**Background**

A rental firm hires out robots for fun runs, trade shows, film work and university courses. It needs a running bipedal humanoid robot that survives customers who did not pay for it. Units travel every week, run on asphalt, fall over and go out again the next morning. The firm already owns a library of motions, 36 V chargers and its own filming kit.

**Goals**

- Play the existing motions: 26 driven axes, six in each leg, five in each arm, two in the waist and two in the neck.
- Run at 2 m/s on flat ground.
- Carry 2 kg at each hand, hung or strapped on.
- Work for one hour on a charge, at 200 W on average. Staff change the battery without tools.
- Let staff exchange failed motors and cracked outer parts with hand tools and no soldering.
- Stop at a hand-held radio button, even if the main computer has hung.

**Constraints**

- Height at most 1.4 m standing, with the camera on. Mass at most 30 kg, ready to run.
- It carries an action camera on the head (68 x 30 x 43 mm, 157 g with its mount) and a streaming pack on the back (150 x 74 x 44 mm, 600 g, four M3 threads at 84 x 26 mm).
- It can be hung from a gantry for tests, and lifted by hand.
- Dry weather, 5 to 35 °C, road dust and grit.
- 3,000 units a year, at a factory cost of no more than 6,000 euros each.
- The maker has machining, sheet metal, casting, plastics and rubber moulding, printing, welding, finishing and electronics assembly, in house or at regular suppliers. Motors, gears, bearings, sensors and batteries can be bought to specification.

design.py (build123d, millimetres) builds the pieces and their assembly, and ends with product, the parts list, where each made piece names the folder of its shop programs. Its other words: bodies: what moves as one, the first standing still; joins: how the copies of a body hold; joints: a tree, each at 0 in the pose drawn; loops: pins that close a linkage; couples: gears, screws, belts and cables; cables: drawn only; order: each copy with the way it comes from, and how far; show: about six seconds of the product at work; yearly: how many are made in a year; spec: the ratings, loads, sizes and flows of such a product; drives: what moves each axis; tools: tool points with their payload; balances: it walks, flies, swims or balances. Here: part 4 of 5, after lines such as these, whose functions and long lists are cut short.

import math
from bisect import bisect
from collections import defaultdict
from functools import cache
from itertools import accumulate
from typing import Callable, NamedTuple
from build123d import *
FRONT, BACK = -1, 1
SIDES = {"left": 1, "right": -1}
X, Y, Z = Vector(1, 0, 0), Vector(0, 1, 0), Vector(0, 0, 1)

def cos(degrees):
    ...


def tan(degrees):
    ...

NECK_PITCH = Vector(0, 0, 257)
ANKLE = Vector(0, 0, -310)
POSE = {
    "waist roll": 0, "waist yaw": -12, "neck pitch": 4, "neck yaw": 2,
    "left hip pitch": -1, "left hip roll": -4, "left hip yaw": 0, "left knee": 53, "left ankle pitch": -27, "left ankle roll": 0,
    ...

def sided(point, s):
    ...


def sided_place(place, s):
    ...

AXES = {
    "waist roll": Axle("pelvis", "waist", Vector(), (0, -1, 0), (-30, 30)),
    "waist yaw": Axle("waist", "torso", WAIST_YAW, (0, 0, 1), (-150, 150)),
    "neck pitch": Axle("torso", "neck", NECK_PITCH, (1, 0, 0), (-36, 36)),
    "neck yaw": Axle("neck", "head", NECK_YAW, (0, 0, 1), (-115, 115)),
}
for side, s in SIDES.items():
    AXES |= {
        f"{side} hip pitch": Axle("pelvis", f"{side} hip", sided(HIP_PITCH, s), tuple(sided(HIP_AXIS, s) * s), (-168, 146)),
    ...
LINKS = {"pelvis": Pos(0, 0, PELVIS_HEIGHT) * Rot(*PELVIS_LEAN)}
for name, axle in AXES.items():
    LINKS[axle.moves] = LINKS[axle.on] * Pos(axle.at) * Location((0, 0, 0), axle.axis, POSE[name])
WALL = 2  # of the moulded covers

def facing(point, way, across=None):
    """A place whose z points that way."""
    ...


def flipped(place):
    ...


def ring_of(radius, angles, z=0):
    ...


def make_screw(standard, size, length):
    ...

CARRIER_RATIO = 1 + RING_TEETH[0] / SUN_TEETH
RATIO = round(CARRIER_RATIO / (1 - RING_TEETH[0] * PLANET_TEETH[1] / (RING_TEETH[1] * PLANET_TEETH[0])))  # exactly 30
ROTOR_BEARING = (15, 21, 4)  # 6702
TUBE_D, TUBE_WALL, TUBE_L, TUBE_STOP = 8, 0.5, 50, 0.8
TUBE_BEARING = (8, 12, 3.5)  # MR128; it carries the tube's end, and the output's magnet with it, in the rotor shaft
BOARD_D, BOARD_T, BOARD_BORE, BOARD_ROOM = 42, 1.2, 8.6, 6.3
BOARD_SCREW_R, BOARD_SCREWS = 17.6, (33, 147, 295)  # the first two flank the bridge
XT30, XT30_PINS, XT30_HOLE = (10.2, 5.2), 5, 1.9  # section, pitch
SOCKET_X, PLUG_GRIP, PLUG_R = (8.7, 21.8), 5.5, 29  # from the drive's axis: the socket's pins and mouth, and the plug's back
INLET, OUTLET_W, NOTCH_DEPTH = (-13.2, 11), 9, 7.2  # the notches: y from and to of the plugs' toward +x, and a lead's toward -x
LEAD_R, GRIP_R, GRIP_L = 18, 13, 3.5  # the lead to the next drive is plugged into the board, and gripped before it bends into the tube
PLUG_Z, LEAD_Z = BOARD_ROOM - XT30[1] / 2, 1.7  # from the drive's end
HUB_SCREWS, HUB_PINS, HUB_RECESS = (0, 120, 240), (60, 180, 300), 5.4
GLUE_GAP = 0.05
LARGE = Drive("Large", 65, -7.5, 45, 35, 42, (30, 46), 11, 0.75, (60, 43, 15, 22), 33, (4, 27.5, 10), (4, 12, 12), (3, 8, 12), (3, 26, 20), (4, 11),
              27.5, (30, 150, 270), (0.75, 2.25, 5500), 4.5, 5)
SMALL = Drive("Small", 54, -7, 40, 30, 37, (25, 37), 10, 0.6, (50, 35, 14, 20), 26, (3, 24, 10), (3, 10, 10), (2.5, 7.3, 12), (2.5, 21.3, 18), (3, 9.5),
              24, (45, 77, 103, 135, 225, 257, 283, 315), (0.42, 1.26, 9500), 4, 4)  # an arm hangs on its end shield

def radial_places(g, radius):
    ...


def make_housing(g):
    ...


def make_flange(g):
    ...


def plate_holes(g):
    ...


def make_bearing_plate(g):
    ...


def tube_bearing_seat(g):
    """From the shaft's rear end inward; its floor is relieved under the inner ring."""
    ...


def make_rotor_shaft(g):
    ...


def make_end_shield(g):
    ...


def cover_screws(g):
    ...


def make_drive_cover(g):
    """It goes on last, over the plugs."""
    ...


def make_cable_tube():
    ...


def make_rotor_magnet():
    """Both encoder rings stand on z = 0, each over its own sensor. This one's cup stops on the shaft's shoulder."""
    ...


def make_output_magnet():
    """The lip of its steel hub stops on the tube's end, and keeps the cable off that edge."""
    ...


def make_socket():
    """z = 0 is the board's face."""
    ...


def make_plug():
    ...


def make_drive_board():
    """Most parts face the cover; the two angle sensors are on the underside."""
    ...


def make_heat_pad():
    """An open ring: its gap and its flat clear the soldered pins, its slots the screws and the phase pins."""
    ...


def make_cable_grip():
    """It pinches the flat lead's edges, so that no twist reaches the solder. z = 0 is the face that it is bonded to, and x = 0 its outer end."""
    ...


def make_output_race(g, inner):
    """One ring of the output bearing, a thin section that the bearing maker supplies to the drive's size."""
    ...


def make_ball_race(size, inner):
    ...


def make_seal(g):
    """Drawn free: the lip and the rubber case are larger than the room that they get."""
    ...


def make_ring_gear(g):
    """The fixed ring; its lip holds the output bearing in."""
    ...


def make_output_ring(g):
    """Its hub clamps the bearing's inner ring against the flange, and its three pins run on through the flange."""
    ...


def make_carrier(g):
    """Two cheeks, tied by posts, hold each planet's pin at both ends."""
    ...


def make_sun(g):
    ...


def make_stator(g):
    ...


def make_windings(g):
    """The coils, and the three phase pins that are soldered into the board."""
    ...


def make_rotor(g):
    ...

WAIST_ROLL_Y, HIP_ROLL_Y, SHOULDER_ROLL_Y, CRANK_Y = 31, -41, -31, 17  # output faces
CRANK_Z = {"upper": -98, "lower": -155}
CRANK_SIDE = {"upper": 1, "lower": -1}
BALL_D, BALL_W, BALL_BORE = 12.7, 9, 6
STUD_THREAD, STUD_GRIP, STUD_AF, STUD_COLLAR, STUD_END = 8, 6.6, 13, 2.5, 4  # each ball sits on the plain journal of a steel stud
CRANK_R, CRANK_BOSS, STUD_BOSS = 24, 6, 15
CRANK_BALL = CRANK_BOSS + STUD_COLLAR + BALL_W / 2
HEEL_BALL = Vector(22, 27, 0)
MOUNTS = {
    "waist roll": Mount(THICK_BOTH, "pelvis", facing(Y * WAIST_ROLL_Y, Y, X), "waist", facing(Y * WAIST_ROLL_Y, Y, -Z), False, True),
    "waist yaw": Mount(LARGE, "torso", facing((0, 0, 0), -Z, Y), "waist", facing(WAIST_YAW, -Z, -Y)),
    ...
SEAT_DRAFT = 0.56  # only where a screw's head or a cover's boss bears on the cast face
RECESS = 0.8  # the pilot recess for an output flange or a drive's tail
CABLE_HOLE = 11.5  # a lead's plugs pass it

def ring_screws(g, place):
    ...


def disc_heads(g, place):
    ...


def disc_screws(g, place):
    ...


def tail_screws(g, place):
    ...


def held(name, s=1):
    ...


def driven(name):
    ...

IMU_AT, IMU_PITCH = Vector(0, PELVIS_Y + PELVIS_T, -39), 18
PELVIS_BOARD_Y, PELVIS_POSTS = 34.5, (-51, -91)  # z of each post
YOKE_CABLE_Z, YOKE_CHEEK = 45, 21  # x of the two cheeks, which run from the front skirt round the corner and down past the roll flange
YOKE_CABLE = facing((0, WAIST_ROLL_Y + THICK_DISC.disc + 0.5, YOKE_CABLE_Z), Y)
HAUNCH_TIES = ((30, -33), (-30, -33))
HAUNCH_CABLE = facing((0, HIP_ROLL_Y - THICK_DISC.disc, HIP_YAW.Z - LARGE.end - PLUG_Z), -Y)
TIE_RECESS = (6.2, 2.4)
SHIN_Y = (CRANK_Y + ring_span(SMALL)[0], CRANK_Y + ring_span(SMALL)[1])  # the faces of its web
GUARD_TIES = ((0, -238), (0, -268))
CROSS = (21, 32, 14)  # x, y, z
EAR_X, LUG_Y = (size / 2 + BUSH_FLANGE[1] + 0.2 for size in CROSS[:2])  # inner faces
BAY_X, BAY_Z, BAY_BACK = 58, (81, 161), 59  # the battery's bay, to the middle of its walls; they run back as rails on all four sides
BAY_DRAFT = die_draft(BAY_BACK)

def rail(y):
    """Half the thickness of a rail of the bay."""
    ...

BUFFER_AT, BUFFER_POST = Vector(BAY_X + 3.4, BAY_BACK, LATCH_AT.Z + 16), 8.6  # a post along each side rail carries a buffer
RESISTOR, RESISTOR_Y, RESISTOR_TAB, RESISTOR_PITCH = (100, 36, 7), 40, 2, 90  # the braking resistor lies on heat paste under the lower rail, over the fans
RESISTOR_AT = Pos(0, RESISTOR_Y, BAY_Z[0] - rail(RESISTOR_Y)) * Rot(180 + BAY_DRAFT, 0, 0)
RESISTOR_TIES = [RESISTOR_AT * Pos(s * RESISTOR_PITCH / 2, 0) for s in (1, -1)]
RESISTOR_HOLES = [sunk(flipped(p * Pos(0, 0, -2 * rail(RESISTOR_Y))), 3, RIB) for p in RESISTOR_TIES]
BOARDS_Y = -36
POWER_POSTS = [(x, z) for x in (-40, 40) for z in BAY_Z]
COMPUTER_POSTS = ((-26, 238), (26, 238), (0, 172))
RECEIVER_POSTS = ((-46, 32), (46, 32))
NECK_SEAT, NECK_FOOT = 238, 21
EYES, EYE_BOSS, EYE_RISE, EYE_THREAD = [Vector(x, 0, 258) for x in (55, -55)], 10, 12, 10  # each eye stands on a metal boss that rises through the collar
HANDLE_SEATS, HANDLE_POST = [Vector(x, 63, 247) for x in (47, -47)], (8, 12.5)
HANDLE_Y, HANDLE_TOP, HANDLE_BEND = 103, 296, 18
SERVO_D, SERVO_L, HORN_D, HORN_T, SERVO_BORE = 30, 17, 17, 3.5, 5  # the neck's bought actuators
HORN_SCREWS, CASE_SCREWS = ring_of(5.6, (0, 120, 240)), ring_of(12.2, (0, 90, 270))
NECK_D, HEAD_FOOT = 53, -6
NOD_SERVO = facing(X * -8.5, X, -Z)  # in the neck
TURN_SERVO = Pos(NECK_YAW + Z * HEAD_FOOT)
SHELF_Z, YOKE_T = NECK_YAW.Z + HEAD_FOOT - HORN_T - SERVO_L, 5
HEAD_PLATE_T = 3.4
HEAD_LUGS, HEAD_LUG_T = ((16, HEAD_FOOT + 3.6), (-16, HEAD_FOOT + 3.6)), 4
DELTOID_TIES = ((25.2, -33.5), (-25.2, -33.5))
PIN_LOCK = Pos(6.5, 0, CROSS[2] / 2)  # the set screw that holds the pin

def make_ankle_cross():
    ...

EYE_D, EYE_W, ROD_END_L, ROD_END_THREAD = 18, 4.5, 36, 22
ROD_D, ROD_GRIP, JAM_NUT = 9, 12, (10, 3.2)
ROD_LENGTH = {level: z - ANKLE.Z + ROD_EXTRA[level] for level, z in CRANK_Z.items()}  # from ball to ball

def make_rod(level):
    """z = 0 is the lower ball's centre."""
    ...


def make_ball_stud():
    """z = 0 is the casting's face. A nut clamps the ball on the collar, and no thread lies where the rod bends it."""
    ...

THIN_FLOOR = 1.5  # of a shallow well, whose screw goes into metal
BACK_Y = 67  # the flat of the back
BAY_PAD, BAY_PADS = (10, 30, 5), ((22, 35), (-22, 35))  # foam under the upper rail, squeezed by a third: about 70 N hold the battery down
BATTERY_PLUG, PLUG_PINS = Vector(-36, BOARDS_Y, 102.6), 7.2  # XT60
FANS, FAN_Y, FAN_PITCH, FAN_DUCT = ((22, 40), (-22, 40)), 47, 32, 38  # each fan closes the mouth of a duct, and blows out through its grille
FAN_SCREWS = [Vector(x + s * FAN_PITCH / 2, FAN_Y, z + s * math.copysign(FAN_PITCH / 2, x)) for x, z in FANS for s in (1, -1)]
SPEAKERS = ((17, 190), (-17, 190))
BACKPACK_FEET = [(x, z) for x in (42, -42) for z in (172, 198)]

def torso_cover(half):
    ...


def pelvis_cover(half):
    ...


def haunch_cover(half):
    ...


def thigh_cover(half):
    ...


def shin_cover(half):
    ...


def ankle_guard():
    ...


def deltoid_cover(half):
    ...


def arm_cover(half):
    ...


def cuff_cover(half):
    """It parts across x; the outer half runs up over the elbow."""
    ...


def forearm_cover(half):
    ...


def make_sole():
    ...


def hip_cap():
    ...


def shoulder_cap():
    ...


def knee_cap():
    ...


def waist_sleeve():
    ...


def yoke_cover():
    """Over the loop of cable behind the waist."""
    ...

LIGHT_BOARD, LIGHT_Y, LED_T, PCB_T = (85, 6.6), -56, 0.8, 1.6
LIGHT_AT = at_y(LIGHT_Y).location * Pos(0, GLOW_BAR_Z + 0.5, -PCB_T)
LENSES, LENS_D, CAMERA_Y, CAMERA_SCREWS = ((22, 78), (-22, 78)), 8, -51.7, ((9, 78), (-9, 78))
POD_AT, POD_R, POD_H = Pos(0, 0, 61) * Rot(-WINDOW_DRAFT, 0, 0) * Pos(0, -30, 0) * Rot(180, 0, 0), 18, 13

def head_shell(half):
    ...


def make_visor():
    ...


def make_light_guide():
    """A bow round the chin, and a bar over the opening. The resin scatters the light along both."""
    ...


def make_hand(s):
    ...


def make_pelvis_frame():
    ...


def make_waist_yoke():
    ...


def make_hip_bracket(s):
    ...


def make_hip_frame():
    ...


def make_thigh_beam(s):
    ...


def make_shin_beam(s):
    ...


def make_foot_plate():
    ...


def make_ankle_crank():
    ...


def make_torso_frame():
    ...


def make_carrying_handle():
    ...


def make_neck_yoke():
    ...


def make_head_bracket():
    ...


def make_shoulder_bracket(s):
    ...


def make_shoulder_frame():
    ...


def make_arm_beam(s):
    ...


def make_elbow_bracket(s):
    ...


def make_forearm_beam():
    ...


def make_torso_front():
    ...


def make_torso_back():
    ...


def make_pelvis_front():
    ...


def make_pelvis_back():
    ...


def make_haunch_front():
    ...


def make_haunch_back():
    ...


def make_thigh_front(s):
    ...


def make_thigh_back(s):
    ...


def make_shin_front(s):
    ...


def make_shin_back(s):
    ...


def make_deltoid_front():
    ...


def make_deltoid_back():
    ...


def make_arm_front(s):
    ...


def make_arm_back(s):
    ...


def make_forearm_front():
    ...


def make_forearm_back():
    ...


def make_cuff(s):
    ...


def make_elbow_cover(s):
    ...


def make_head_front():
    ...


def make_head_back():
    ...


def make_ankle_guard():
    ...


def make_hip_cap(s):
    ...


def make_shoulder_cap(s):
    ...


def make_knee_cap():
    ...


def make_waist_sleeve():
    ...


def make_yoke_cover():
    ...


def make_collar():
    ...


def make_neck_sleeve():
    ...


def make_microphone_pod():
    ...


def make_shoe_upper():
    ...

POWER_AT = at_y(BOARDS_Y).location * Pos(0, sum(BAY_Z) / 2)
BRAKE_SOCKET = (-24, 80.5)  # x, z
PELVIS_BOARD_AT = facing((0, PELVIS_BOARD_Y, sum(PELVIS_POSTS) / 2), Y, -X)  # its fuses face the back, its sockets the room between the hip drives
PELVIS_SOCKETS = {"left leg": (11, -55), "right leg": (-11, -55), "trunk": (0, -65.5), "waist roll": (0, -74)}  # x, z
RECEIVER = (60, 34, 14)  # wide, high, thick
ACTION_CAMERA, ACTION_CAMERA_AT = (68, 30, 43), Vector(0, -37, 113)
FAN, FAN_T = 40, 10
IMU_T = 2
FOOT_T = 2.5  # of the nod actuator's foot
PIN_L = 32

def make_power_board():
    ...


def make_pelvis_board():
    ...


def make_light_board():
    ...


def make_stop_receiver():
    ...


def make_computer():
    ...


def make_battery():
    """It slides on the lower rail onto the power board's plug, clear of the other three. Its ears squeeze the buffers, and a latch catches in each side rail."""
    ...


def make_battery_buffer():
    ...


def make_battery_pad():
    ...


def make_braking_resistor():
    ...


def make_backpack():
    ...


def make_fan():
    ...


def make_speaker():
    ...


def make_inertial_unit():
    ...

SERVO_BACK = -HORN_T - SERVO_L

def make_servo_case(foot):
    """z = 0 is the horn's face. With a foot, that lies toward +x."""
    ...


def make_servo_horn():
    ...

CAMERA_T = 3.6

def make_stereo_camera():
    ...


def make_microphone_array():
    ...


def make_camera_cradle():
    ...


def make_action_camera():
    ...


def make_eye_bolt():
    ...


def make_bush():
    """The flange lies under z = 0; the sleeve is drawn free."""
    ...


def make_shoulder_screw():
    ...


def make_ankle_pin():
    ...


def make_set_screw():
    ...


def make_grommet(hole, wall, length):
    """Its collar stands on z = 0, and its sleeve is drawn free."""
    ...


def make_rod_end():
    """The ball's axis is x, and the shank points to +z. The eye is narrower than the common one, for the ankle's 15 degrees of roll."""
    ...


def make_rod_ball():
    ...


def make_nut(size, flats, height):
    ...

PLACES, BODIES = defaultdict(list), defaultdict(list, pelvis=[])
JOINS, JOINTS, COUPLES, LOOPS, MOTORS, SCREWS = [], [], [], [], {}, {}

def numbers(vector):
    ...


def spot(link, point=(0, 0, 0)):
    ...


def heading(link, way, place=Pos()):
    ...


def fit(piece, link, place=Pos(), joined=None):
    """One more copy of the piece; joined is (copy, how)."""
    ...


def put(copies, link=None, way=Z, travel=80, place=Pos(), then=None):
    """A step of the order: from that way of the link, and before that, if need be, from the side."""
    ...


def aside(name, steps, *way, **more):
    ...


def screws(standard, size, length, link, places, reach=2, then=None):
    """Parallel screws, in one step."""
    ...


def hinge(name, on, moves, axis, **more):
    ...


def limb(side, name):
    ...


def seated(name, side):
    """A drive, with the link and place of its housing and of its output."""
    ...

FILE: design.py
def drive(name, side=None, travel=90, then=None):
    """Builds a drive on the bench and screws it into its frame."""
    g, fixed, at, output, out = seated(name, side)
    joint, size, tail = limb(side, name), g.name, tube_bearing_seat(g)[0][1]
    rotor, cage = f"{joint} rotor", f"{joint} carrier"
    LINKS[rotor] = LINKS[cage] = LINKS[fixed] * at

    def rear(*copies):
        return put(list(copies), fixed, -Z, 70, at)

    def rotor_bearing(z, seat):
        return [fit("Rotor bearing outer", fixed, at * Pos(0, 0, z), (seat, "glue")), fit("Rotor bearing inner", rotor, Pos(0, 0, z), (shaft, "press"))]

    housing, flange, shaft = fit(f"{size} housing", fixed, at), fit(f"{size} output flange", output, out), fit(f"{size} rotor shaft", rotor)
    plate, shield = fit(f"{size} bearing plate", fixed, at), fit(f"{size} end shield", fixed, at, (housing, "glue"))
    ring, carrier, sun = fit(f"{size} output ring", output, out), fit(f"{size} planet carrier", cage), fit(f"{size} sun", rotor, joined=(shaft, "glue"))
    MOTORS[joint] = stator, magnets = [fit(f"{size} stator", fixed, at, (housing, "glue")), fit(f"{size} rotor", rotor, joined=(shaft, "glue"))]
    board, top = fit("Drive board", fixed, flipped(at * Pos(0, 0, g.ledge))), g.ledge - BOARD_T
    socket = fit("Drive socket", fixed, flipped(at * Pos(0, 0, top)), (board, "solder"))
    tube = fit("Cable tube", output, out * Pos(0, 0, g.magnets + TUBE_STOP), (flange, "glue"))
    grip, base = (Pos(0.5 - g.stator[0] / 2, 0, g.end + NOTCH_DEPTH), shield) if name == "upper crank" else (Pos(-GRIP_R, 0, top), board)
    spindle = [put(shaft), put(rotor_bearing(g.rotor_bearings[0], plate), fixed, Z, 20, at), put(sun, fixed, Z, 20, at), rear(*rotor_bearing(g.rotor_bearings[1], shield)), rear(magnets)]
    steps = [put(housing),
             rear(fit(f"{size} bearing outer", fixed, at, (housing, "press")), fit(f"{size} bearing inner", output, out, (flange, "press"))),
             put(fit(f"{size} seal", fixed, at, (housing, "press")), fixed, Z, 20, at),
             put(flange, fixed, Z, 30, at),
             rear(fit(f"{size} ring gear", fixed, at, (housing, "glue")), ring, carrier),
             screws("ISO4762", g.hub[0], g.hub[2], output, [out * p for p in ring_of(g.hub[1], HUB_SCREWS, -HUB_RECESS)]),
             rear(plate),
             screws("ISO10642", g.gear[0], g.gear[2], fixed, [at * hole.place for hole in plate_holes(g) if hole.sink]),
             rear(stator, fit(f"{size} windings", fixed, at, (board, "solder"))),
             *aside(rotor, spindle, fixed, -Z, 70, at),
             rear(shield),
             *(screws("ISO10642", 2.5, 6, fixed, [at * p]) for p in radial_places(g, g.d / 2 - 0.15)),
             rear(tube, fit("Rotor encoder ring", rotor, Pos(0, 0, g.magnets), (shaft, "glue"))),
             rear(fit("Tube bearing outer", rotor, Pos(0, 0, tail), (shaft, "glue")), fit("Tube bearing inner", output, out * Pos(0, 0, tail), (tube, "glue"))),
             rear(fit("Output encoder ring", output, out * Pos(0, 0, g.magnets), (tube, "glue")), fit("Heat pad", fixed, at * Pos(0, 0, g.ledge))),
             *aside(f"{joint} board", [put(board), rear(socket, fit("Board grommet", fixed, flipped(at * Pos(0, 0, top)), (board, "press")))], fixed, -Z, 70, at),
             *([rear(fit("Cable grip", fixed, at * grip, (base, "glue")))] if name not in ("lower crank", "forearm roll") else []),
             screws("ISO7045", 2, 5, fixed, [flipped(at * p) for p in ring_of(BOARD_SCREW_R, BOARD_SCREWS, top)])]
    same_way = round(Vector(heading(rotor, Z)).dot(Vector(heading(output, AXES[joint].axis if joint in AXES else Z))))
    for link, ratio, copy in ((rotor, RATIO, sun), (cage, RATIO / CARRIER_RATIO, carrier)):
        hinge(link, fixed, link, Z)
        COUPLES.append({"follows": link, "drive": joint, "ratio": same_way * ratio, "between": [copy, ring], "unit": True})
    plug = put(fit("Drive plug", fixed, flipped(at * Pos(0, 0, top)), (socket, "press")), fixed, X, PLUG_GRIP + 8, at)
    if not MOUNTS[name].open_tail:
        steps += [plug, *lid(name, side)]
    if name in ("shoulder yaw", "forearm roll"):
        return [*aside(f"{joint} drive", steps, fixed, Z, 30, at), screws("ISO10642", 3, 12, fixed, tail_screws(g, at))]
    return [*aside(f"{joint} drive", steps, fixed, -Z, travel, at, then=then), screws("ISO10642", g.mount[0], g.mount[2], fixed, ring_screws(g, at)), *[plug] * MOUNTS[name].open_tail]


def lid(name, side):
    """Closes a drive whose leads are plugged in."""
    g, fixed, at, _, _ = seated(name, side)
    if not MOUNTS[name].covered:
        return []
    return [put(fit(f"{g.name} drive cover", fixed, at), fixed, -Z, 30, at), screws("ISO10642", 2, 5, fixed, [at * p for p in cover_screws(g)])]


def grommet(link, place, piece="Grommet"):
    """In a hole of the link's frame."""
    frame = next(copy for copy in BODIES[link] if copy.split("-")[0].endswith(("frame", "yoke", "bracket", "beam")))
    return put(fit(piece, link, place, (frame, "press")), link, Z, 5, place)


def onto(name, side, copies, then=None):
    """Screws a frame, or a group, to a drive's output."""
    g, _, _, output, out = seated(name, side)
    (size, _, length), heads, steps = g.output, disc_heads(g, out), [put(copies, output, Z, 4 if then else 60, out, then)]
    if g.flush:
        steps.append(screws("ISO10642", size, length, output, heads))
    else:  # the heads bear on the cast face, which has draft
        steps.append(screws("ISO7380", size, length, output, [p * Pos(0, 0, SIDES[side] * p.position.X * tan(SEAT_DRAFT)) for p in heads], 0.6, X * (-28 * SIDES[side])))
    return steps if name.endswith("crank") else [*steps, grommet(output, out * Pos(0, 0, g.disc))]


def covered(piece, link, m, s=1, place=Pos(), tie=16, reach=75, inside=(), then=None):
    """Puts a cover on, with what is fitted inside it first, and drives the screws of its wells."""
    pull, copy = sided(m.pull, s), fit(piece, link, place)
    steps = aside(copy.lower(), [put(copy), *inside], link, pull, 110, place) if inside else [put(copy, link, pull, 39 if then else 90, place, then)]
    if m.wells:
        _, size, floor = m.wells[0]
        places = [place * facing(sided(seat, s) + pull * floor, pull) for seat, *_ in m.wells]
        steps.append(screws("ISO7380", size, 6, link, places, 14) if floor == THIN_FLOOR else screws("TAPPING", 2.9, tie, link, places, reach))
    return steps


def from_behind(link, spots, y, length, reach=10):
    return screws("TAPPING", 2.9, length, link, [facing((x, y, z), Y) for x, z in spots], reach)


def pelvis_steps():
    return [put(fit("Pelvis frame", "pelvis")), *(step for side in SIDES for step in drive("hip pitch", side, 10.6, Y * -90)), *drive("waist roll"),
            put(fit("Inertial unit", "pelvis", facing(IMU_AT, Y, X)), "pelvis", Y, 30),
            screws("ISO7380", 2.5, 6, "pelvis", [facing(IMU_AT + Vector(s * IMU_PITCH / 2, IMU_T, 0), Y) for s in (1, -1)]),
            put(fit("Pelvis board", "pelvis", PELVIS_BOARD_AT), "pelvis", Y, 30), screws("ISO7380", 3, 8, "pelvis", [facing((0, PELVIS_BOARD_Y + PCB_T, z), Y) for z in PELVIS_POSTS]),
            *covered("Waist sleeve", "pelvis", waist_sleeve())]


def torso_steps():
    def board_screws(posts):
        return screws("ISO7380", 3, 8, "torso", [facing((x, BOARDS_Y - PCB_T, z), -Y) for x, z in posts])

    casting = fit("Torso frame", "torso")
    frame = [put(casting), *drive("waist yaw", None, 10.6, Y * 90), *(step for side in SIDES for step in drive("shoulder pitch", side, 12.3, Y * 110)),
             put(fit("Braking resistor", "torso", RESISTOR_AT), "torso", -Z, 2, then=Y * 60), screws("ISO10642", 3, 10, "torso", RESISTOR_HOLES),
             put([fit("Nut", "torso", p * Pos(0, 0, RESISTOR_TAB)) for p in RESISTOR_TIES], "torso", Z, 8, RESISTOR_AT),
             put([fit("Battery pad", "torso", Pos(x, y, BAY_Z[1] - rail(y)) * Rot(180 + BAY_DRAFT, 0, 0), (casting, "glue")) for x, y in BAY_PADS], "torso", -Z, 10, then=Y * 60),
             put([fit("Battery buffer", "torso", facing(sided(BUFFER_AT, s), Y), (casting, "glue")) for s in (1, -1)], "torso", Y, 20),
             put(fit("Power board", "torso", POWER_AT), "torso", -Y, 30), board_screws(POWER_POSTS), put(fit("Computer", "torso"), "torso", -Y, 30), board_screws(COMPUTER_POSTS),
             put(fit("Stop receiver", "torso"), "torso", -Y, 30), board_screws(RECEIVER_POSTS), *onto("waist yaw", None, fit("Waist yoke", "waist"))]
    return [{"group": "torso", "steps": frame}, *onto("waist roll", None, "@torso", Z * 90), grommet("waist", YOKE_CABLE), *covered("Yoke cover", "waist", yoke_cover()),
            *covered("Pelvis front", "pelvis", pelvis_cover(FRONT)), *covered("Pelvis back", "pelvis", pelvis_cover(BACK))]


def neck_steps():
    def horn_screws(link, place, plate, length):
        return screws("ISO10642", 2.5, length, link, [place * p * Pos(0, 0, plate) for p in HORN_SCREWS])

    MOTORS["neck pitch"] = [fit("Nod actuator", "torso", Pos(NECK_PITCH) * NOD_SERVO), fit("Nod horn", "neck", NOD_SERVO)]
    MOTORS["neck yaw"] = [fit("Turn actuator", "neck", TURN_SERVO), fit("Turn horn", "head", Pos(0, 0, HEAD_FOOT))]
    neck = [put(fit("Neck yoke", "neck")), grommet("neck", flipped(Pos(0, 0, SHELF_Z - YOKE_T)), "Neck grommet"), put(MOTORS["neck yaw"], "neck", Z, 30),
            screws("ISO7380", 2.5, 8, "neck", [flipped(p * Pos(0, 0, SHELF_Z - YOKE_T)) for p in CASE_SCREWS]),
            put(MOTORS["neck pitch"], "neck", -X, 40), horn_screws("neck", NOD_SERVO, YOKE_T, 8)]
    return [*aside("neck", neck, "torso", Z, 40), screws("ISO7380", 3, 8, "torso", [Pos(0, y, NECK_SEAT + FOOT_T) for y in (NECK_FOOT, -NECK_FOOT)]),
            put(fit("Neck sleeve", "neck"), "neck", Z, 50), screws("ISO10642", 2.5, 6, "neck", [TURN_SERVO * p * Pos(0, 0, WALL - HORN_T) for p in CASE_SCREWS]),
            put(fit("Collar", "torso"), "torso", Z, 70), put([fit("Lifting eye", "torso", Pos(p + Z * EYE_RISE)) for p in EYES], "torso", Z, 30),
            put(fit("Head bracket", "head"), "head", Z, 20), horn_screws("head", Pos(0, 0, HEAD_FOOT), HEAD_PLATE_T, 6),
            grommet("head", Pos(0, 0, HEAD_FOOT + HEAD_PLATE_T), "Neck grommet")]


def shell_steps():
    back = "Torso back-1"
    inside = [put([fit("Fan", "torso", facing((x, FAN_Y, z), -Y, X)) for x, z in FANS], "torso", -Y), screws("TAPPING", 2.9, 16, "torso", [facing(p - Y * FAN_T, -Y) for p in FAN_SCREWS]),
              put([fit("Speaker", "torso", facing((x, BACK_Y - WALL, z), -Y), (back, "glue")) for x, z in SPEAKERS], "torso", -Y),
              put(fit("Backpack", "torso"), "torso", Y, 30), screws("ISO7380", 3, 8, "torso", [facing((x, BACK_Y - WALL, z), -Y) for x, z in BACKPACK_FEET])]
    return [*covered("Torso front", "torso", torso_cover(FRONT)), *covered("Torso back", "torso", torso_cover(BACK), reach=105, inside=inside),
            put(fit("Carrying handle", "torso"), "torso", Y, 70), screws("ISO4762", 5, 50, "torso", [facing((x, HANDLE_Y, z), Y) for x, _, z in HANDLE_SEATS]),
            put(fit("Battery", "torso", joined=("Torso frame-1", "snap")), "torso", Y, 160)]


def head_steps():
    front = "Head front-1"
    visor = fit("Visor", "head", joined=(front, "glue"))
    cradle = fit("Camera cradle", "head", joined=(front, "glue"))
    inside = [put(visor, "head", -Y, 30), put(fit("Light guide", "head", joined=(visor, "glue")), "head", -Y, 30), put(fit("Light board", "head", LIGHT_AT, (front, "glue")), "head", Y),
              put(fit("Stereo camera", "head"), "head", Y), from_behind("head", CAMERA_SCREWS, CAMERA_Y + CAMERA_T, 9.5),
              put(fit("Microphone array", "head", POD_AT, (front, "glue")), "head", -Z, 8, then=Y * 70), put(fit("Microphone pod", "head", POD_AT * Pos(0, 0, GLUE_GAP), (front, "glue")), "head", -Z, 8, then=Y * 70)]
    return [*covered("Head front", "head", head_shell(FRONT), inside=inside), from_behind("head", HEAD_LUGS, HEAD_LUG_T / 2, 13),
            *covered("Head back", "head", head_shell(BACK), tie=9.5, reach=90), put([cradle, fit("Action camera", "head", Pos(ACTION_CAMERA_AT))], "head", Z, 20)]


def arm_steps(side):
    s, own = SIDES[side], side.capitalize()
    shoulder, deltoid, arm, cuff, forearm = (f"{side} {link}" for link in ("shoulder", "deltoid", "arm", "cuff", "forearm"))
    beam, holes = fit("Forearm beam", forearm), disc_screws(*driven("forearm roll"))
    beside_web = [screws("ISO10642", 3, SMALL.output[2], forearm, [h for h in holes if h.place.position.Y * half > 0], 1, Y * (30 * half)) for half in (FRONT, BACK)]
    return [*onto("shoulder pitch", side, fit(f"{own} shoulder bracket", shoulder)), *drive("shoulder roll", side),
            {"group": deltoid, "steps": [put(fit("Shoulder frame", deltoid)), *drive("shoulder yaw", side)]}, *onto("shoulder roll", side, f"@{deltoid}"),
            *covered(f"{own} shoulder cap", shoulder, shoulder_cap(), s),
            *covered("Deltoid front", deltoid, deltoid_cover(FRONT)), from_behind(deltoid, DELTOID_TIES, SHOULDER_ROLL_Y + RECESS - TIE_RECESS[1], 9.5, 80),
            *covered("Deltoid back", deltoid, deltoid_cover(BACK)),
            *onto("shoulder yaw", side, fit(f"{own} arm beam", arm)), *drive("elbow", side, travel=60),
            *covered(f"{own} arm front", arm, arm_cover(FRONT), s), *covered(f"{own} arm back", arm, arm_cover(BACK), s, reach=25),
            {"group": cuff, "steps": [put(fit(f"{own} elbow bracket", cuff)), *drive("forearm roll", side)]}, *onto("elbow", side, f"@{cuff}"), *lid("elbow", side),
            *covered(f"{own} elbow cover", cuff, cuff_cover(BACK), s), *covered(f"{own} cuff", cuff, cuff_cover(FRONT), s),
            put(beam, forearm, -Z, 60), *beside_web, *covered("Forearm front", forearm, forearm_cover(FRONT)), *covered("Forearm back", forearm, forearm_cover(BACK), reach=25),
            put(fit(f"{own} hand", forearm, joined=(beam, "glue")), forearm, -Z, 45)]


def crank_link(side, level):
    """Where a crank stands for its rod to reach the heel."""
    _, shin, at, _, _ = seated(f"{level} crank", side)
    out = SIDES[side] * CRANK_SIDE[level]
    heel = ((LINKS[shin] * at).inverse() * LINKS[f"{side} foot"] * Pos(sided(HEEL_BALL, out))).position - Z * CRANK_BALL
    opening = math.acos((heel.length ** 2 + CRANK_R ** 2 - ROD_LENGTH[level] ** 2) / (2 * CRANK_R * math.hypot(heel.X, heel.Y)))
    return LINKS[shin] * at * Rot(0, 0, math.degrees(math.atan2(heel.Y, heel.X) - out * opening))


def rod_steps(side, level):
    foot, crank, rod, out = f"{side} foot", f"{side} {level} crank", f"{side} {level} rod", SIDES[side] * CRANK_SIDE[level]
    heel, top = facing(sided(HEEL_BALL, out), X * out), Pos(CRANK_R, 0, CRANK_BALL)
    low, high = (LINKS[foot] * heel).position, (LINKS[crank] * top).position
    along = (high - low).normalized()
    LINKS[rod] = facing(low, along, along.cross(Vector(heading(foot, X)).cross(along)))
    steps = [put(fit(f"{level.capitalize()} rod", rod))]
    for end, link, ball in ((Pos(), foot, heel), (Pos(0, 0, ROD_LENGTH[level]) * Rot(180, 0, 90), crank, top)):
        eye = [put([fit("Rod end", rod, end), fit("Rod end ball", link, ball)]), put(fit("Jam nut", rod, end * Pos(0, 0, ROD_END_L - ROD_GRIP - JAM_NUT[1])), rod, Z, 20, end)]
        steps += aside(f"{rod} eye on the {link}", eye, rod, -Z, 20, end)
    JOINTS.append({"name": rod, "type": "ball", "on": crank, "moves": rod, "at": numbers(high), "axis": numbers(along)})
    LOOPS.append({"type": "ball", "between": [rod, foot], "at": numbers(low), "axis": heading(foot, X)})
    return [put(fit("Ball stud", foot, heel * Pos(0, 0, -BALL_W / 2 - STUD_COLLAR)), foot, Z, 20, heel), *aside(rod, steps, foot, Z, 30, heel),
            put(fit("Jam nut", foot, heel * Pos(0, 0, BALL_W / 2)), foot, Z, 8, heel)]


def ankle_steps(side, beam):
    shin, cross, foot = (f"{side} {link}" for link in ("shin", "cross", "foot"))
    sole = fit("Sole", foot)
    plate, block = fit("Foot plate", foot, joined=(sole, "glue")), fit("Ankle cross", cross)
    steps = [put(sole), put(plate, foot, Z, 20), *(put(fit("Ankle bush", foot, facing(way * (LUG_Y - 0.08), way), (plate, "press")), foot, -way, 7, then=Z * 30) for way in (Y, -Y)),
             put(block, foot, Z, 30), *(put(fit("Shoulder screw", cross, facing(way * (CROSS[1] / 2), way)), cross, way, 25) for way in (Y, -Y)),
             put(fit("Shoe upper", foot, joined=(sole, "glue")), foot, Z, 70), *(step for level in CRANK_Z for step in rod_steps(side, level))]
    cranks = [f"{side} {level} crank" for level in CRANK_Z]
    return [*(put(fit("Ankle bush", shin, facing(ANKLE + way * (EAR_X - 0.08), way), (beam, "press")), shin, -way, 7, then=Z * -30) for way in (X, -X)),
            put([fit("Ball stud", crank, Pos(CRANK_R, 0, CRANK_BOSS)) for crank in cranks], shin, Y, 10), *aside(foot, steps, shin, Y, BALL_W + STUD_END + 1, then=Z * -40),
            put(fit("Ankle pin", cross, facing(X * (-PIN_L / 2), X)), cross, X * SIDES[side], 60), put(fit("Set screw", cross, PIN_LOCK), cross, Z, 5),
            put([fit("Jam nut", crank, Pos(CRANK_R, 0, CRANK_BALL + BALL_W / 2)) for crank in cranks], shin, Y, 8)]


def leg_steps(side):
    s, own = SIDES[side], side.capitalize()
    hip, haunch, thigh, shin = (f"{side} {link}" for link in ("hip", "haunch", "thigh", "shin"))
    beam, drives, cranks, knee = fit(f"{own} shin beam", shin), [], [], MOUNTS["knee"].at
    for level in CRANK_Z:
        crank = f"{side} {level} crank"
        LINKS[crank] = crank_link(side, level)
        hinge(crank, shin, crank, Z)
        drives.append(drive(f"{level} crank", side))
        cranks += onto(f"{level} crank", side, fit("Ankle crank", crank))
    # The two ankle drives are plugged together on the bench, and go in as a pair
    (upper, _, upper_screws), (lower, _, lower_screws) = drives
    pair = [lower, put(f"@{lower['group']}"), upper, put(f"@{upper['group']}", shin, Z, 20)]
    cranks = [*aside(f"{side} ankle drives", pair, shin, -Y, 90), upper_screws, lower_screws, *cranks]
    return [*onto("hip pitch", side, fit(f"{own} hip bracket", hip)), *drive("hip roll", side),
            {"group": haunch, "steps": [put(fit("Hip frame", haunch)), *drive("hip yaw", side)]}, *onto("hip roll", side, f"@{haunch}", Z * -90), grommet(haunch, HAUNCH_CABLE),
            *covered(f"{own} hip cap", hip, hip_cap(), s),
            *covered("Haunch front", haunch, haunch_cover(FRONT)), from_behind(haunch, HAUNCH_TIES, HIP_ROLL_Y + RECESS - TIE_RECESS[1], 13, 80),
            *covered("Haunch back", haunch, haunch_cover(BACK)),
            *onto("hip yaw", side, fit(f"{own} thigh beam", thigh)), *drive("knee", side),
            {"group": shin, "steps": [put(beam), *cranks]}, *onto("knee", side, f"@{shin}"),
            *covered("Ankle guard", shin, ankle_guard()), from_behind(shin, GUARD_TIES, SHIN_Y[1], 13), *ankle_steps(side, beam),
            *covered(f"{own} shin front", shin, shin_cover(FRONT), s), *covered(f"{own} shin back", shin, shin_cover(BACK), s, then=Vector(40 * s, 52, -30)),
            *covered(f"{own} thigh front", thigh, thigh_cover(FRONT), s), *covered(f"{own} thigh back", thigh, thigh_cover(BACK), s, reach=45),
            *covered("Knee cap", thigh, knee_cap(), place=sided_place(knee, s) * knee.inverse())]


for name, axle in AXES.items():
    hinge(name, axle.on, axle.moves, axle.axis, range=[limit - POSE[name] for limit in axle.travel])
ORDER = [*pelvis_steps(), *torso_steps(), *neck_steps(), *shell_steps(), *head_steps(), *(step for steps in (leg_steps, arm_steps) for side in SIDES for step in steps(side))]


# ---------------------------------------------------------------- Cables

BEND = 3.2  # radius over diameter
# The thickness of each lead. Two loose PTFE cores and a twisted pair lie flat in a braid, 5.7 wide at most: in the trunk cores of 2.5 mm2 (2.5 across),
# with the pair in their groove; in the limbs 1.5 mm2. One end of each passes the joints' 7 mm tubes, a core at a time, so it goes in and comes out without solder:
#   a limb's lead has an XT30 at its lower end, and at its upper end two angled pins (2.2 x 5.7) and a two-pin plug (2 x 4); all pins differ in size, as their key
#   the trunk has an XT60 at the power board, and at the pelvis board two crimped Powerpole contacts (3.9 across), which click into their keyed shell and release from it
TRUNK_D, CHAIN_D = 3, 2.2
WIRE_D, WIRE_PITCH = 1.1, 1.25  # single wires, which run in pairs
XT30_MATED = 14  # how far an upright socket and its plug stand off their board
POWERPOLE_PINS, POWERPOLE_MOUTH = 7.9, 24.6  # the trunk is drawn on to its socket's mouth, without its plug's shell


def socket(name, radius=PLUG_R):
    """The back of a drive's plug, or a point in line with it."""
    g, at = held(name)
    return (at * Pos(radius, 0, g.end + PLUG_Z)).position


def lead_out(name):
    """From its sockets in a drive's board, through the grip and into the tube."""
    g, at = held(name)
    return [(at * Pos(-r, 0, g.end + z)).position for r, z in ((LEAD_R, BOARD_ROOM), (GRIP_R + 1, LEAD_Z), (0, LEAD_Z))]


def passing(name, radius):
    """From that radius through a drive's outlet and grip, and into the tube."""
    g, at = held(name)
    return [(at * Pos(-r, 0, g.end + LEAD_Z)).position for r in (radius, 0)]


def bore(name, out):
    """So far past a drive's output."""
    return (driven(name)[1] * Pos(0, 0, out)).position


def fork(name, out):
    """So far in front of a socket of the pelvis board."""
    x, z = PELVIS_SOCKETS[name]
    return x, PELVIS_BOARD_Y - out, z


# The corners of each cable. These run on from a drive, through its joint, in the link that it moves
CHAINS = {
    "hip pitch": [bore("hip pitch", 13), (25, 25, -1), socket("hip roll")],
    "hip roll": [bore("hip roll", 13), (0, -54, socket("hip yaw").Z), socket("hip yaw")],
    "hip yaw": [bore("hip yaw", 16), (-20, 0, -45), (-20, 1, -113), (-42.5, 1.5, -113), socket("knee")],
    "knee": [bore("knee", 11.2), (29.3, -8, -55), (29.3, -36, -55), socket("upper crank", 43), socket("upper crank")],
    "shoulder pitch": [bore("shoulder pitch", 8.6), (7.5, 15, 20), (13.5, 33, 31), socket("shoulder roll")],
    "shoulder roll": [bore("shoulder roll", 9.5), (0, -43.5, socket("shoulder yaw").Z), socket("shoulder yaw")],
    "shoulder yaw": [bore("shoulder yaw", 11), (-20, -4, -25), (-34, -9, -48), socket("elbow")],
    "elbow": [bore("elbow", 9.5), (37, 10, -41.5), socket("forearm roll")],
}
TRUNK = {"torso": [(0, -41.6, 74), *passing("waist yaw", 41.6)], "waist": [bore("waist yaw", 13), (0, 46.5, YOKE_CABLE_Z), bore("waist roll", 15.5)],
         "pelvis": [*passing("waist roll", 39)[::-1], (-35, -33, -36), (0, -35, -48), (0, -16, -65.5), fork("trunk", POWERPOLE_MOUTH)]}

# These lie in one link: diameter, link, corners. A flat cable is drawn to its supply plug
LEADS = {
    **{f"battery {pole}": (4, "torso", [BATTERY_PLUG + Vector(0, y, s * PLUG_PINS / 2) for y in (0, 17)]) for pole, s in (("plus", 1), ("minus", -1))},
    "waist yaw": (CHAIN_D, "torso", [(22, BOARDS_Y - PCB_T - XT30_MATED, 87.5), (22, -61, 87.5), (22, -61, 69.7), (22, 44, 69.7), socket("waist yaw", 44), socket("waist yaw")]),
    **{f"brake {pole}": (CHAIN_D, "torso", [(x, BOARDS_Y - PCB_T - XT30_MATED, BRAKE_SOCKET[1]), (x, -60, BRAKE_SOCKET[1]), (x, -60, 65), (x, -43, 65), (x, -24, 75.6), (x, RESISTOR_Y - RESISTOR[1] / 2, 75.6)])
       for pole, x in (("plus", BRAKE_SOCKET[0] - XT30_PINS / 2), ("minus", BRAKE_SOCKET[0] + XT30_PINS / 2))},
    "thermostat": (WIRE_D, "torso", [(-43, -40, 114), (-43, -46, 114), (-47, -44, 72), (-33, -26, 74), (-32, -10, 75.6), (-32, RESISTOR_Y - RESISTOR[1] / 2, 75.6)]),
    "arms": (CHAIN_D, "torso", [(44, -40, 138), (80, -40, 138), (80, 40, 150), (60, 46, 190), socket("shoulder pitch", 46), socket("shoulder pitch")]),
    "legs": (CHAIN_D, "pelvis", [fork("left leg", XT30_MATED), (8, -42, -55), socket("hip pitch", 42), socket("hip pitch")]),
    "waist roll": (CHAIN_D, "pelvis", [fork("waist roll", XT30_MATED), (4, -36, -74), (6, -35, -48), (35, -33, -36), socket("waist roll", 37.5), socket("waist roll")]),
    "inertial unit": (2, "pelvis", [(14, 38.2, -81), (14, 38.2, -74), (14, 45, -60), (0, 45, IMU_AT.Z), IMU_AT + Y * 8]),
    "computer supply": (2.5, "torso", [(-21, -40, 159), (-21, -60, 159), (-27, -60, 186), (-27, -43.6, 186)]),
    "computer buses": (2, "torso", [(0, -40, 159), (0, -56, 159), (27, -56, 186), (27, -43.6, 186)]),
    "stop": (2, "torso", [(-43, -40, 123), (-43, -52, 123), (-36, -46, 74), (-22, -43, 60), (-22, -43, RECEIVER_POSTS[0][1] + RECEIVER[1] / 2)]),
    "left fan": (WIRE_D, "torso", [(43, -40, 121), (43, -54, 121), (46, -50, 66), (64, -20, 52), (68, 20, 52), (56, 42, 52), (42, 42, 52)]),
    "right fan": (WIRE_D, "torso", [(43, -40, 112), (43, -52, 112), (-46, -52, 66), (-64, -20, 52), (-68, 20, 52), (-56, 42, 52), (-42, 42, 52)]),
    "speakers": (WIRE_D, "torso", [(8, BOARDS_Y, 190), (8, 20, 190), (17, 40, 190), (17, BACK_Y - WALL - 11, 190)]),
    "nod actuator": (2.5, "torso", [(22, -40, 159), (22, -65, 159), (-39, -64, 168), (-39, -58, 225), (-40, -36, 254), (-42, -8, 260), (NOD_SERVO.position.X + SERVO_BACK, -8, 260)]),
    "turn actuator": (2, "neck", [(NOD_SERVO.position.X - 10, 15, 0), (-17, 25, 0), (8, 25, 4), (8, 18, 28), (4, 14.5, 32)]),
    "microphones": (1.5, "head", [(0, CAMERA_Y + CAMERA_T, 78), (0, -14, 76), (0, -18.7, 60)]),
    "backpack": (3, "torso", [(59, 86, 236), (57, 86, 310), (108, 90, 294), (70, 76, 257), (0, 71, 257), (0, 71, 215), (0, 50, 215), (9, 34, 212), (9, BOARDS_Y, 212)]),
}
HEAD_LEAD = {"torso": [(20, BOARDS_Y, 228), (20, -29.5, 228), (18, -29.5, 252)], "neck": [(14, -0.8, 0), (0, -0.8, 8)],
             "head": [(0.2, -0.85, 1.8), (15, 10.5, 2), (29, 3, 15), (45, 3, 68), (22, -8, 68), (20, -34, 78), (20, CAMERA_Y + CAMERA_T, 78)]}
LIGHT_LEAD = {"torso": [(-30, -40, 159), (-30, -50, 159), (-36, -46, 175), (-35, -42, 247), (20, -40, 249), (24, -16, 254)], "neck": [(17, 1.4, -1), (0, 1.1, 8)],
              "head": [(-0.7, 0.8, 1.8), (-15, 11, 2), (-29, 3, 15), (-45, 3, 68), (-22, -8, 67.5), (0, -42, 67.5), (0, LIGHT_Y + PCB_T + 4, 67.5)]}
# The camera's lead has slack for the head to turn and nod fully at once
CAMERA_LEAD = {"head": [(ACTION_CAMERA[0] / 2, -37, 126), (70, -35, 126), (105, -10, 105), (120, 60, 45)], "torso": [(100, 170, 295), (64, 104, 270), (64, 104, 236)]}
CABLES = []


def cable(d, runs, s=1, first=None, finish="black rubber", radius=None):
    """Straight runs and bends through the corners in each link. first: the link that holds that end, if it is another."""
    corners = [(link, Vector(spot(link, sided(p, s)))) for link, points in runs.items() for p in points]
    ways = [(b - a).normalized() for (_, a), (_, b) in zip(corners, corners[1:])]
    through = [(first or corners[0][0], corners[0][1], ways[0])]
    for (link, corner), before, after in zip(corners[1:], ways, ways[1:]):
        r, half = radius or BEND * d, before.get_angle(after) / 2
        crown = corner + (after - before).normalized() * (r / cos(half) - r)
        through += [(link, corner - before * (r * tan(half)), before), *[(link, crown, (before + after).normalized())] * (half > 20), (link, corner + after * (r * tan(half)), after)]
    through.append((*corners[-1], ways[-1]))
    CABLES.append({"d": d, "finish": finish, "through": [[link, numbers(p), numbers(way)] for link, p, way in through]})


cable(TRUNK_D, TRUNK)
for name, points in CHAINS.items():
    for side, s in SIDES.items():
        _, fixed, _, output, _ = seated(name, side)
        cable(CHAIN_D, {fixed: lead_out(name), output: points}, s)
for name, (size, link, points) in LEADS.items():
    for s in (1, -1) if name in ("arms", "legs", "speakers") else (1,):
        for shift in (-WIRE_PITCH / 2, WIRE_PITCH / 2) if size == WIRE_D else (0,):
            cable(size, {link: [Vector(p) + Vector(shift, 0, shift) for p in points]}, s, "torso" if link == "neck" else None)
for side in SIDES:
    cable(CHAIN_D, {f"{side} shin": [lead_out("upper crank")[0], passing("upper crank", LEAD_R + 3)[0], socket("lower crank")]})
cable(2, HEAD_LEAD)
cable(1.5, LIGHT_LEAD)
cable(3, CAMERA_LEAD, finish="white plastic", radius=30)

if __name__ == "__main__":
    pelvis_frame_piece = make_pelvis_frame()
    waist_yoke_piece = make_waist_yoke()
    left_hip_bracket_piece = make_hip_bracket(1)
    right_hip_bracket_piece = make_hip_bracket(-1)
    hip_frame_piece = make_hip_frame()
    left_thigh_beam_piece = make_thigh_beam(1)
    right_thigh_beam_piece = make_thigh_beam(-1)
    left_shin_beam_piece = make_shin_beam(1)
    right_shin_beam_piece = make_shin_beam(-1)
    foot_plate_piece = make_foot_plate()
    ankle_crank_piece = make_ankle_crank()
    torso_frame_piece = make_torso_frame()
    carrying_handle_piece = make_carrying_handle()
    neck_yoke_piece = make_neck_yoke()
    head_bracket_piece = make_head_bracket()
    left_shoulder_bracket_piece = make_shoulder_bracket(1)
    right_shoulder_bracket_piece = make_shoulder_bracket(-1)
    shoulder_frame_piece = make_shoulder_frame()
    left_arm_beam_piece = make_arm_beam(1)
    right_arm_beam_piece = make_arm_beam(-1)
    left_elbow_bracket_piece = make_elbow_bracket(1)
    right_elbow_bracket_piece = make_elbow_bracket(-1)
    forearm_beam_piece = make_forearm_beam()
    torso_front_piece = make_torso_front()
    torso_back_piece = make_torso_back()
    pelvis_front_piece = make_pelvis_front()
    pelvis_back_piece = make_pelvis_back()
    haunch_front_piece = make_haunch_front()
    haunch_back_piece = make_haunch_back()
    left_thigh_front_piece = make_thigh_front(1)
    right_thigh_front_piece = make_thigh_front(-1)
    left_thigh_back_piece = make_thigh_back(1)
    right_thigh_back_piece = make_thigh_back(-1)
    left_shin_front_piece = make_shin_front(1)
    right_shin_front_piece = make_shin_front(-1)
    left_shin_back_piece = make_shin_back(1)
    right_shin_back_piece = make_shin_back(-1)
    deltoid_front_piece = make_deltoid_front()
    deltoid_back_piece = make_deltoid_back()
    left_arm_front_piece = make_arm_front(1)
    right_arm_front_piece = make_arm_front(-1)
    left_arm_back_piece = make_arm_back(1)
    right_arm_back_piece = make_arm_back(-1)
    forearm_front_piece = make_forearm_front()
    forearm_back_piece = make_forearm_back()
    left_cuff_piece = make_cuff(1)
    right_cuff_piece = make_cuff(-1)
    left_elbow_cover_piece = make_elbow_cover(1)
    right_elbow_cover_piece = make_elbow_cover(-1)
    head_front_piece = make_head_front()
    head_back_piece = make_head_back()
    ankle_guard_piece = make_ankle_guard()
    left_hip_cap_piece = make_hip_cap(1)
    right_hip_cap_piece = make_hip_cap(-1)
    left_shoulder_cap_piece = make_shoulder_cap(1)
    right_shoulder_cap_piece = make_shoulder_cap(-1)
    knee_cap_piece = make_knee_cap()
    waist_sleeve_piece = make_waist_sleeve()
    yoke_cover_piece = make_yoke_cover()
    collar_piece = make_collar()
    neck_sleeve_piece = make_neck_sleeve()
    microphone_pod_piece = make_microphone_pod()
    shoe_upper_piece = make_shoe_upper()
    left_hand_piece = make_hand(1)
    right_hand_piece = make_hand(-1)
    upper_rod_piece = make_rod("upper")
    lower_rod_piece = make_rod("lower")
    ball_stud_piece = make_ball_stud()
    sole_piece = make_sole()
    visor_piece = make_visor()
    light_guide_piece = make_light_guide()
    ankle_cross_piece = make_ankle_cross()
    drive_board_piece = make_drive_board()
    power_board_piece = make_power_board()
    pelvis_board_piece = make_pelvis_board()
    light_board_piece = make_light_board()
    cable_tube_piece = make_cable_tube()
    large_housing_piece = make_housing(LARGE)
    large_output_flange_piece = make_flange(LARGE)
    large_bearing_plate_piece = make_bearing_plate(LARGE)
    large_rotor_shaft_piece = make_rotor_shaft(LARGE)
    large_end_shield_piece = make_end_shield(LARGE)
    large_drive_cover_piece = make_drive_cover(LARGE)
    large_seal_piece = make_seal(LARGE)
    large_ring_gear_piece = make_ring_gear(LARGE)
    large_output_ring_piece = make_output_ring(LARGE)
    large_planet_carrier_piece = make_carrier(LARGE)
    large_stator_piece = make_stator(LARGE)
    large_windings_piece = make_windings(LARGE)
    large_rotor_piece = make_rotor(LARGE)
    large_sun_piece = make_sun(LARGE)
    large_bearing_outer_piece = make_output_race(LARGE, False)
    large_bearing_inner_piece = make_output_race(LARGE, True)
    small_housing_piece = make_housing(SMALL)
    small_output_flange_piece = make_flange(SMALL)
    small_bearing_plate_piece = make_bearing_plate(SMALL)
    small_rotor_shaft_piece = make_rotor_shaft(SMALL)
    small_end_shield_piece = make_end_shield(SMALL)
    small_drive_cover_piece = make_drive_cover(SMALL)
    small_seal_piece = make_seal(SMALL)
    small_ring_gear_piece = make_ring_gear(SMALL)
    small_output_ring_piece = make_output_ring(SMALL)
    small_planet_carrier_piece = make_carrier(SMALL)
    small_stator_piece = make_stator(SMALL)
    small_windings_piece = make_windings(SMALL)
    small_rotor_piece = make_rotor(SMALL)
    small_sun_piece = make_sun(SMALL)
    small_bearing_outer_piece = make_output_race(SMALL, False)
    small_bearing_inner_piece = make_output_race(SMALL, True)
    rotor_bearing_outer_piece = make_ball_race(ROTOR_BEARING, False)
    rotor_bearing_inner_piece = make_ball_race(ROTOR_BEARING, True)
    tube_bearing_outer_piece = make_ball_race(TUBE_BEARING, False)
    tube_bearing_inner_piece = make_ball_race(TUBE_BEARING, True)
    rotor_encoder_ring_piece = make_rotor_magnet()
    output_encoder_ring_piece = make_output_magnet()
    nod_actuator_piece = make_servo_case(True)
    turn_actuator_piece = make_servo_case(False)
    nod_horn_piece = make_servo_horn()
    turn_horn_piece = make_servo_horn()
    lifting_eye_piece = make_eye_bolt()
    ankle_bush_piece = make_bush()
    rod_end_ball_piece = make_rod_ball()
    computer_piece = make_computer()
    stop_receiver_piece = make_stop_receiver()
    battery_piece = make_battery()
    backpack_piece = make_backpack()
    fan_piece = make_fan()
    speaker_piece = make_speaker()
    inertial_unit_piece = make_inertial_unit()
    stereo_camera_piece = make_stereo_camera()
    microphone_array_piece = make_microphone_array()
    camera_cradle_piece = make_camera_cradle()
    action_camera_piece = make_action_camera()
    shoulder_screw_piece = make_shoulder_screw()
    ankle_pin_piece = make_ankle_pin()
    rod_end_piece = make_rod_end()
    jam_nut_piece = make_nut(BALL_BORE, *JAM_NUT)
    nut_piece = make_nut(3, 5.5, 2.4)
    braking_resistor_piece = make_braking_resistor()
    battery_buffer_piece = make_battery_buffer()
    battery_pad_piece = make_battery_pad()
    heat_pad_piece = make_heat_pad()
    cable_grip_piece = make_cable_grip()
    drive_socket_piece = make_socket()
    drive_plug_piece = make_plug()
    set_screw_piece = make_set_screw()
    grommet_piece = make_grommet(CABLE_HOLE, 1, 4)
    board_grommet_piece = make_grommet(BOARD_BORE, 0.7, BOARD_T + 1)
    neck_grommet_piece = make_grommet(SERVO_BORE, 0.5, 3)
    button_screw_m2_5x6_piece = make_screw("ISO7380", 2.5, 6)
    button_screw_m2_5x8_piece = make_screw("ISO7380", 2.5, 8)
    button_screw_m3x10_piece = make_screw("ISO7380", 3, 10)
    button_screw_m3x6_piece = make_screw("ISO7380", 3, 6)
    button_screw_m3x8_piece = make_screw("ISO7380", 3, 8)
    button_screw_m4x12_piece = make_screw("ISO7380", 4, 12)
    cap_screw_m5x50_piece = make_screw("ISO4762", 5, 50)
    cap_screw_m2_5x12_piece = make_screw("ISO4762", 2.5, 12)
    cap_screw_m3x12_piece = make_screw("ISO4762", 3, 12)
    countersunk_screw_m2_5x18_piece = make_screw("ISO10642", 2.5, 18)
    countersunk_screw_m2_5x6_piece = make_screw("ISO10642", 2.5, 6)
    countersunk_screw_m2_5x8_piece = make_screw("ISO10642", 2.5, 8)
    countersunk_screw_m3x10_piece = make_screw("ISO10642", 3, 10)
    countersunk_screw_m3x12_piece = make_screw("ISO10642", 3, 12)
    countersunk_screw_m3x20_piece = make_screw("ISO10642", 3, 20)
    countersunk_screw_m4x10_piece = make_screw("ISO10642", 4, 10)
    countersunk_screw_m4x12_piece = make_screw("ISO10642", 4, 12)
    pan_screw_m2x5_piece = make_screw("ISO7045", 2, 5)
    countersunk_screw_m2x5_piece = make_screw("ISO10642", 2, 5)
    tapping_screw_2_9x13_piece = make_screw("TAPPING", 2.9, 13)
    tapping_screw_2_9x16_piece = make_screw("TAPPING", 2.9, 16)
    tapping_screw_2_9x9_5_piece = make_screw("TAPPING", 2.9, 9.5)
    assembly = Compound(children=[
        *[place * pelvis_frame_piece for place in PLACES["Pelvis frame"]],  # Pelvis frame
        *[place * waist_yoke_piece for place in PLACES["Waist yoke"]],  # Waist yoke
        *[place * left_hip_bracket_piece for place in PLACES["Left hip bracket"]],  # Left hip bracket
        *[place * right_hip_bracket_piece for place in PLACES["Right hip bracket"]],  # Right hip bracket
        *[place * hip_frame_piece for place in PLACES["Hip frame"]],  # Hip frame
        *[place * left_thigh_beam_piece for place in PLACES["Left thigh beam"]],  # Left thigh beam
        *[place * right_thigh_beam_piece for place in PLACES["Right thigh beam"]],  # Right thigh beam
        *[place * left_shin_beam_piece for place in PLACES["Left shin beam"]],  # Left shin beam
        *[place * right_shin_beam_piece for place in PLACES["Right shin beam"]],  # Right shin beam
        *[place * foot_plate_piece for place in PLACES["Foot plate"]],  # Foot plate
        *[place * ankle_crank_piece for place in PLACES["Ankle crank"]],  # Ankle crank
        *[place * torso_frame_piece for place in PLACES["Torso frame"]],  # Torso frame
        *[place * carrying_handle_piece for place in PLACES["Carrying handle"]],  # Carrying handle
        *[place * neck_yoke_piece for place in PLACES["Neck yoke"]],  # Neck yoke
        *[place * head_bracket_piece for place in PLACES["Head bracket"]],  # Head bracket
        *[place * left_shoulder_bracket_piece for place in PLACES["Left shoulder bracket"]],  # Left shoulder bracket
        *[place * right_shoulder_bracket_piece for place in PLACES["Right shoulder bracket"]],  # Right shoulder bracket
        *[place * shoulder_frame_piece for place in PLACES["Shoulder frame"]],  # Shoulder frame
        *[place * left_arm_beam_piece for place in PLACES["Left arm beam"]],  # Left arm beam
        *[place * right_arm_beam_piece for place in PLACES["Right arm beam"]],  # Right arm beam
        *[place * left_elbow_bracket_piece for place in PLACES["Left elbow bracket"]],  # Left elbow bracket
        *[place * right_elbow_bracket_piece for place in PLACES["Right elbow bracket"]],  # Right elbow bracket
        *[place * forearm_beam_piece for place in PLACES["Forearm beam"]],  # Forearm beam
        *[place * torso_front_piece for place in PLACES["Torso front"]],  # Torso front
        *[place * torso_back_piece for place in PLACES["Torso back"]],  # Torso back
        *[place * pelvis_front_piece for place in PLACES["Pelvis front"]],  # Pelvis front
        *[place * pelvis_back_piece for place in PLACES["Pelvis back"]],  # Pelvis back
        *[place * haunch_front_piece for place in PLACES["Haunch front"]],  # Haunch front
        *[place * haunch_back_piece for place in PLACES["Haunch back"]],  # Haunch back
        *[place * left_thigh_front_piece for place in PLACES["Left thigh front"]],  # Left thigh front
        *[place * right_thigh_front_piece for place in PLACES["Right thigh front"]],  # Right thigh front
        *[place * left_thigh_back_piece for place in PLACES["Left thigh back"]],  # Left thigh back
        *[place * right_thigh_back_piece for place in PLACES["Right thigh back"]],  # Right thigh back
        *[place * left_shin_front_piece for place in PLACES["Left shin front"]],  # Left shin front
        *[place * right_shin_front_piece for place in PLACES["Right shin front"]],  # Right shin front
        *[place * left_shin_back_piece for place in PLACES["Left shin back"]],  # Left shin back
        *[place * right_shin_back_piece for place in PLACES["Right shin back"]],  # Right shin back
        *[place * deltoid_front_piece for place in PLACES["Deltoid front"]],  # Deltoid front
        *[place * deltoid_back_piece for place in PLACES["Deltoid back"]],  # Deltoid back
        *[place * left_arm_front_piece for place in PLACES["Left arm front"]],  # Left arm front
        *[place * right_arm_front_piece for place in PLACES["Right arm front"]],  # Right arm front
        *[place * left_arm_back_piece for place in PLACES["Left arm back"]],  # Left arm back
        *[place * right_arm_back_piece for place in PLACES["Right arm back"]],  # Right arm back
        *[place * forearm_front_piece for place in PLACES["Forearm front"]],  # Forearm front
        *[place * forearm_back_piece for place in PLACES["Forearm back"]],  # Forearm back
        *[place * left_cuff_piece for place in PLACES["Left cuff"]],  # Left cuff
        *[place * right_cuff_piece for place in PLACES["Right cuff"]],  # Right cuff
        *[place * left_elbow_cover_piece for place in PLACES["Left elbow cover"]],  # Left elbow cover
        *[place * right_elbow_cover_piece for place in PLACES["Right elbow cover"]],  # Right elbow cover
        *[place * head_front_piece for place in PLACES["Head front"]],  # Head front
        *[place * head_back_piece for place in PLACES["Head back"]],  # Head back
        *[place * ankle_guard_piece for place in PLACES["Ankle guard"]],  # Ankle guard
        *[place * left_hip_cap_piece for place in PLACES["Left hip cap"]],  # Left hip cap
        *[place * right_hip_cap_piece for place in PLACES["Right hip cap"]],  # Right hip cap
        *[place * left_shoulder_cap_piece for place in PLACES["Left shoulder cap"]],  # Left shoulder cap
        *[place * right_shoulder_cap_piece for place in PLACES["Right shoulder cap"]],  # Right shoulder cap
        *[place * knee_cap_piece for place in PLACES["Knee cap"]],  # Knee cap
        *[place * waist_sleeve_piece for place in PLACES["Waist sleeve"]],  # Waist sleeve
        *[place * yoke_cover_piece for place in PLACES["Yoke cover"]],  # Yoke cover
        *[place * collar_piece for place in PLACES["Collar"]],  # Collar
        *[place * neck_sleeve_piece for place in PLACES["Neck sleeve"]],  # Neck sleeve
        *[place * microphone_pod_piece for place in PLACES["Microphone pod"]],  # Microphone pod
        *[place * shoe_upper_piece for place in PLACES["Shoe upper"]],  # Shoe upper
        *[place * left_hand_piece for place in PLACES["Left hand"]],  # Left hand
        *[place * right_hand_piece for place in PLACES["Right hand"]],  # Right hand
        *[place * upper_rod_piece for place in PLACES["Upper rod"]],  # Upper rod
        *[place * lower_rod_piece for place in PLACES["Lower rod"]],  # Lower rod
        *[place * ball_stud_piece for place in PLACES["Ball stud"]],  # Ball stud
        *[place * sole_piece for place in PLACES["Sole"]],  # Sole
        *[place * visor_piece for place in PLACES["Visor"]],  # Visor
        *[place * light_guide_piece for place in PLACES["Light guide"]],  # Light guide
        *[place * ankle_cross_piece for place in PLACES["Ankle cross"]],  # Ankle cross
        *[place * drive_board_piece for place in PLACES["Drive board"]],  # Drive board
        *[place * power_board_piece for place in PLACES["Power board"]],  # Power board
        *[place * pelvis_board_piece for place in PLACES["Pelvis board"]],  # Pelvis board
        *[place * light_board_piece for place in PLACES["Light board"]],  # Light board
        *[place * cable_tube_piece for place in PLACES["Cable tube"]],  # Cable tube
        *[place * large_housing_piece for place in PLACES["Large housing"]],  # Large housing
        *[place * large_output_flange_piece for place in PLACES["Large output flange"]],  # Large output flange
        *[place * large_bearing_plate_piece for place in PLACES["Large bearing plate"]],  # Large bearing plate
        *[place * large_rotor_shaft_piece for place in PLACES["Large rotor shaft"]],  # Large rotor shaft
        *[place * large_end_shield_piece for place in PLACES["Large end shield"]],  # Large end shield
        *[place * large_drive_cover_piece for place in PLACES["Large drive cover"]],  # Large drive cover
        *[place * large_seal_piece for place in PLACES["Large seal"]],  # Large seal
        *[place * large_ring_gear_piece for place in PLACES["Large ring gear"]],  # Large ring gear
        *[place * large_output_ring_piece for place in PLACES["Large output ring"]],  # Large output ring
        *[place * large_planet_carrier_piece for place in PLACES["Large planet carrier"]],  # Large planet carrier
        *[place * large_stator_piece for place in PLACES["Large stator"]],  # Large stator
        *[place * large_windings_piece for place in PLACES["Large windings"]],  # Large windings
        *[place * large_rotor_piece for place in PLACES["Large rotor"]],  # Large rotor
        *[place * large_sun_piece for place in PLACES["Large sun"]],  # Large sun
        *[place * large_bearing_outer_piece for place in PLACES["Large bearing outer"]],  # Large bearing outer
        *[place * large_bearing_inner_piece for place in PLACES["Large bearing inner"]],  # Large bearing inner
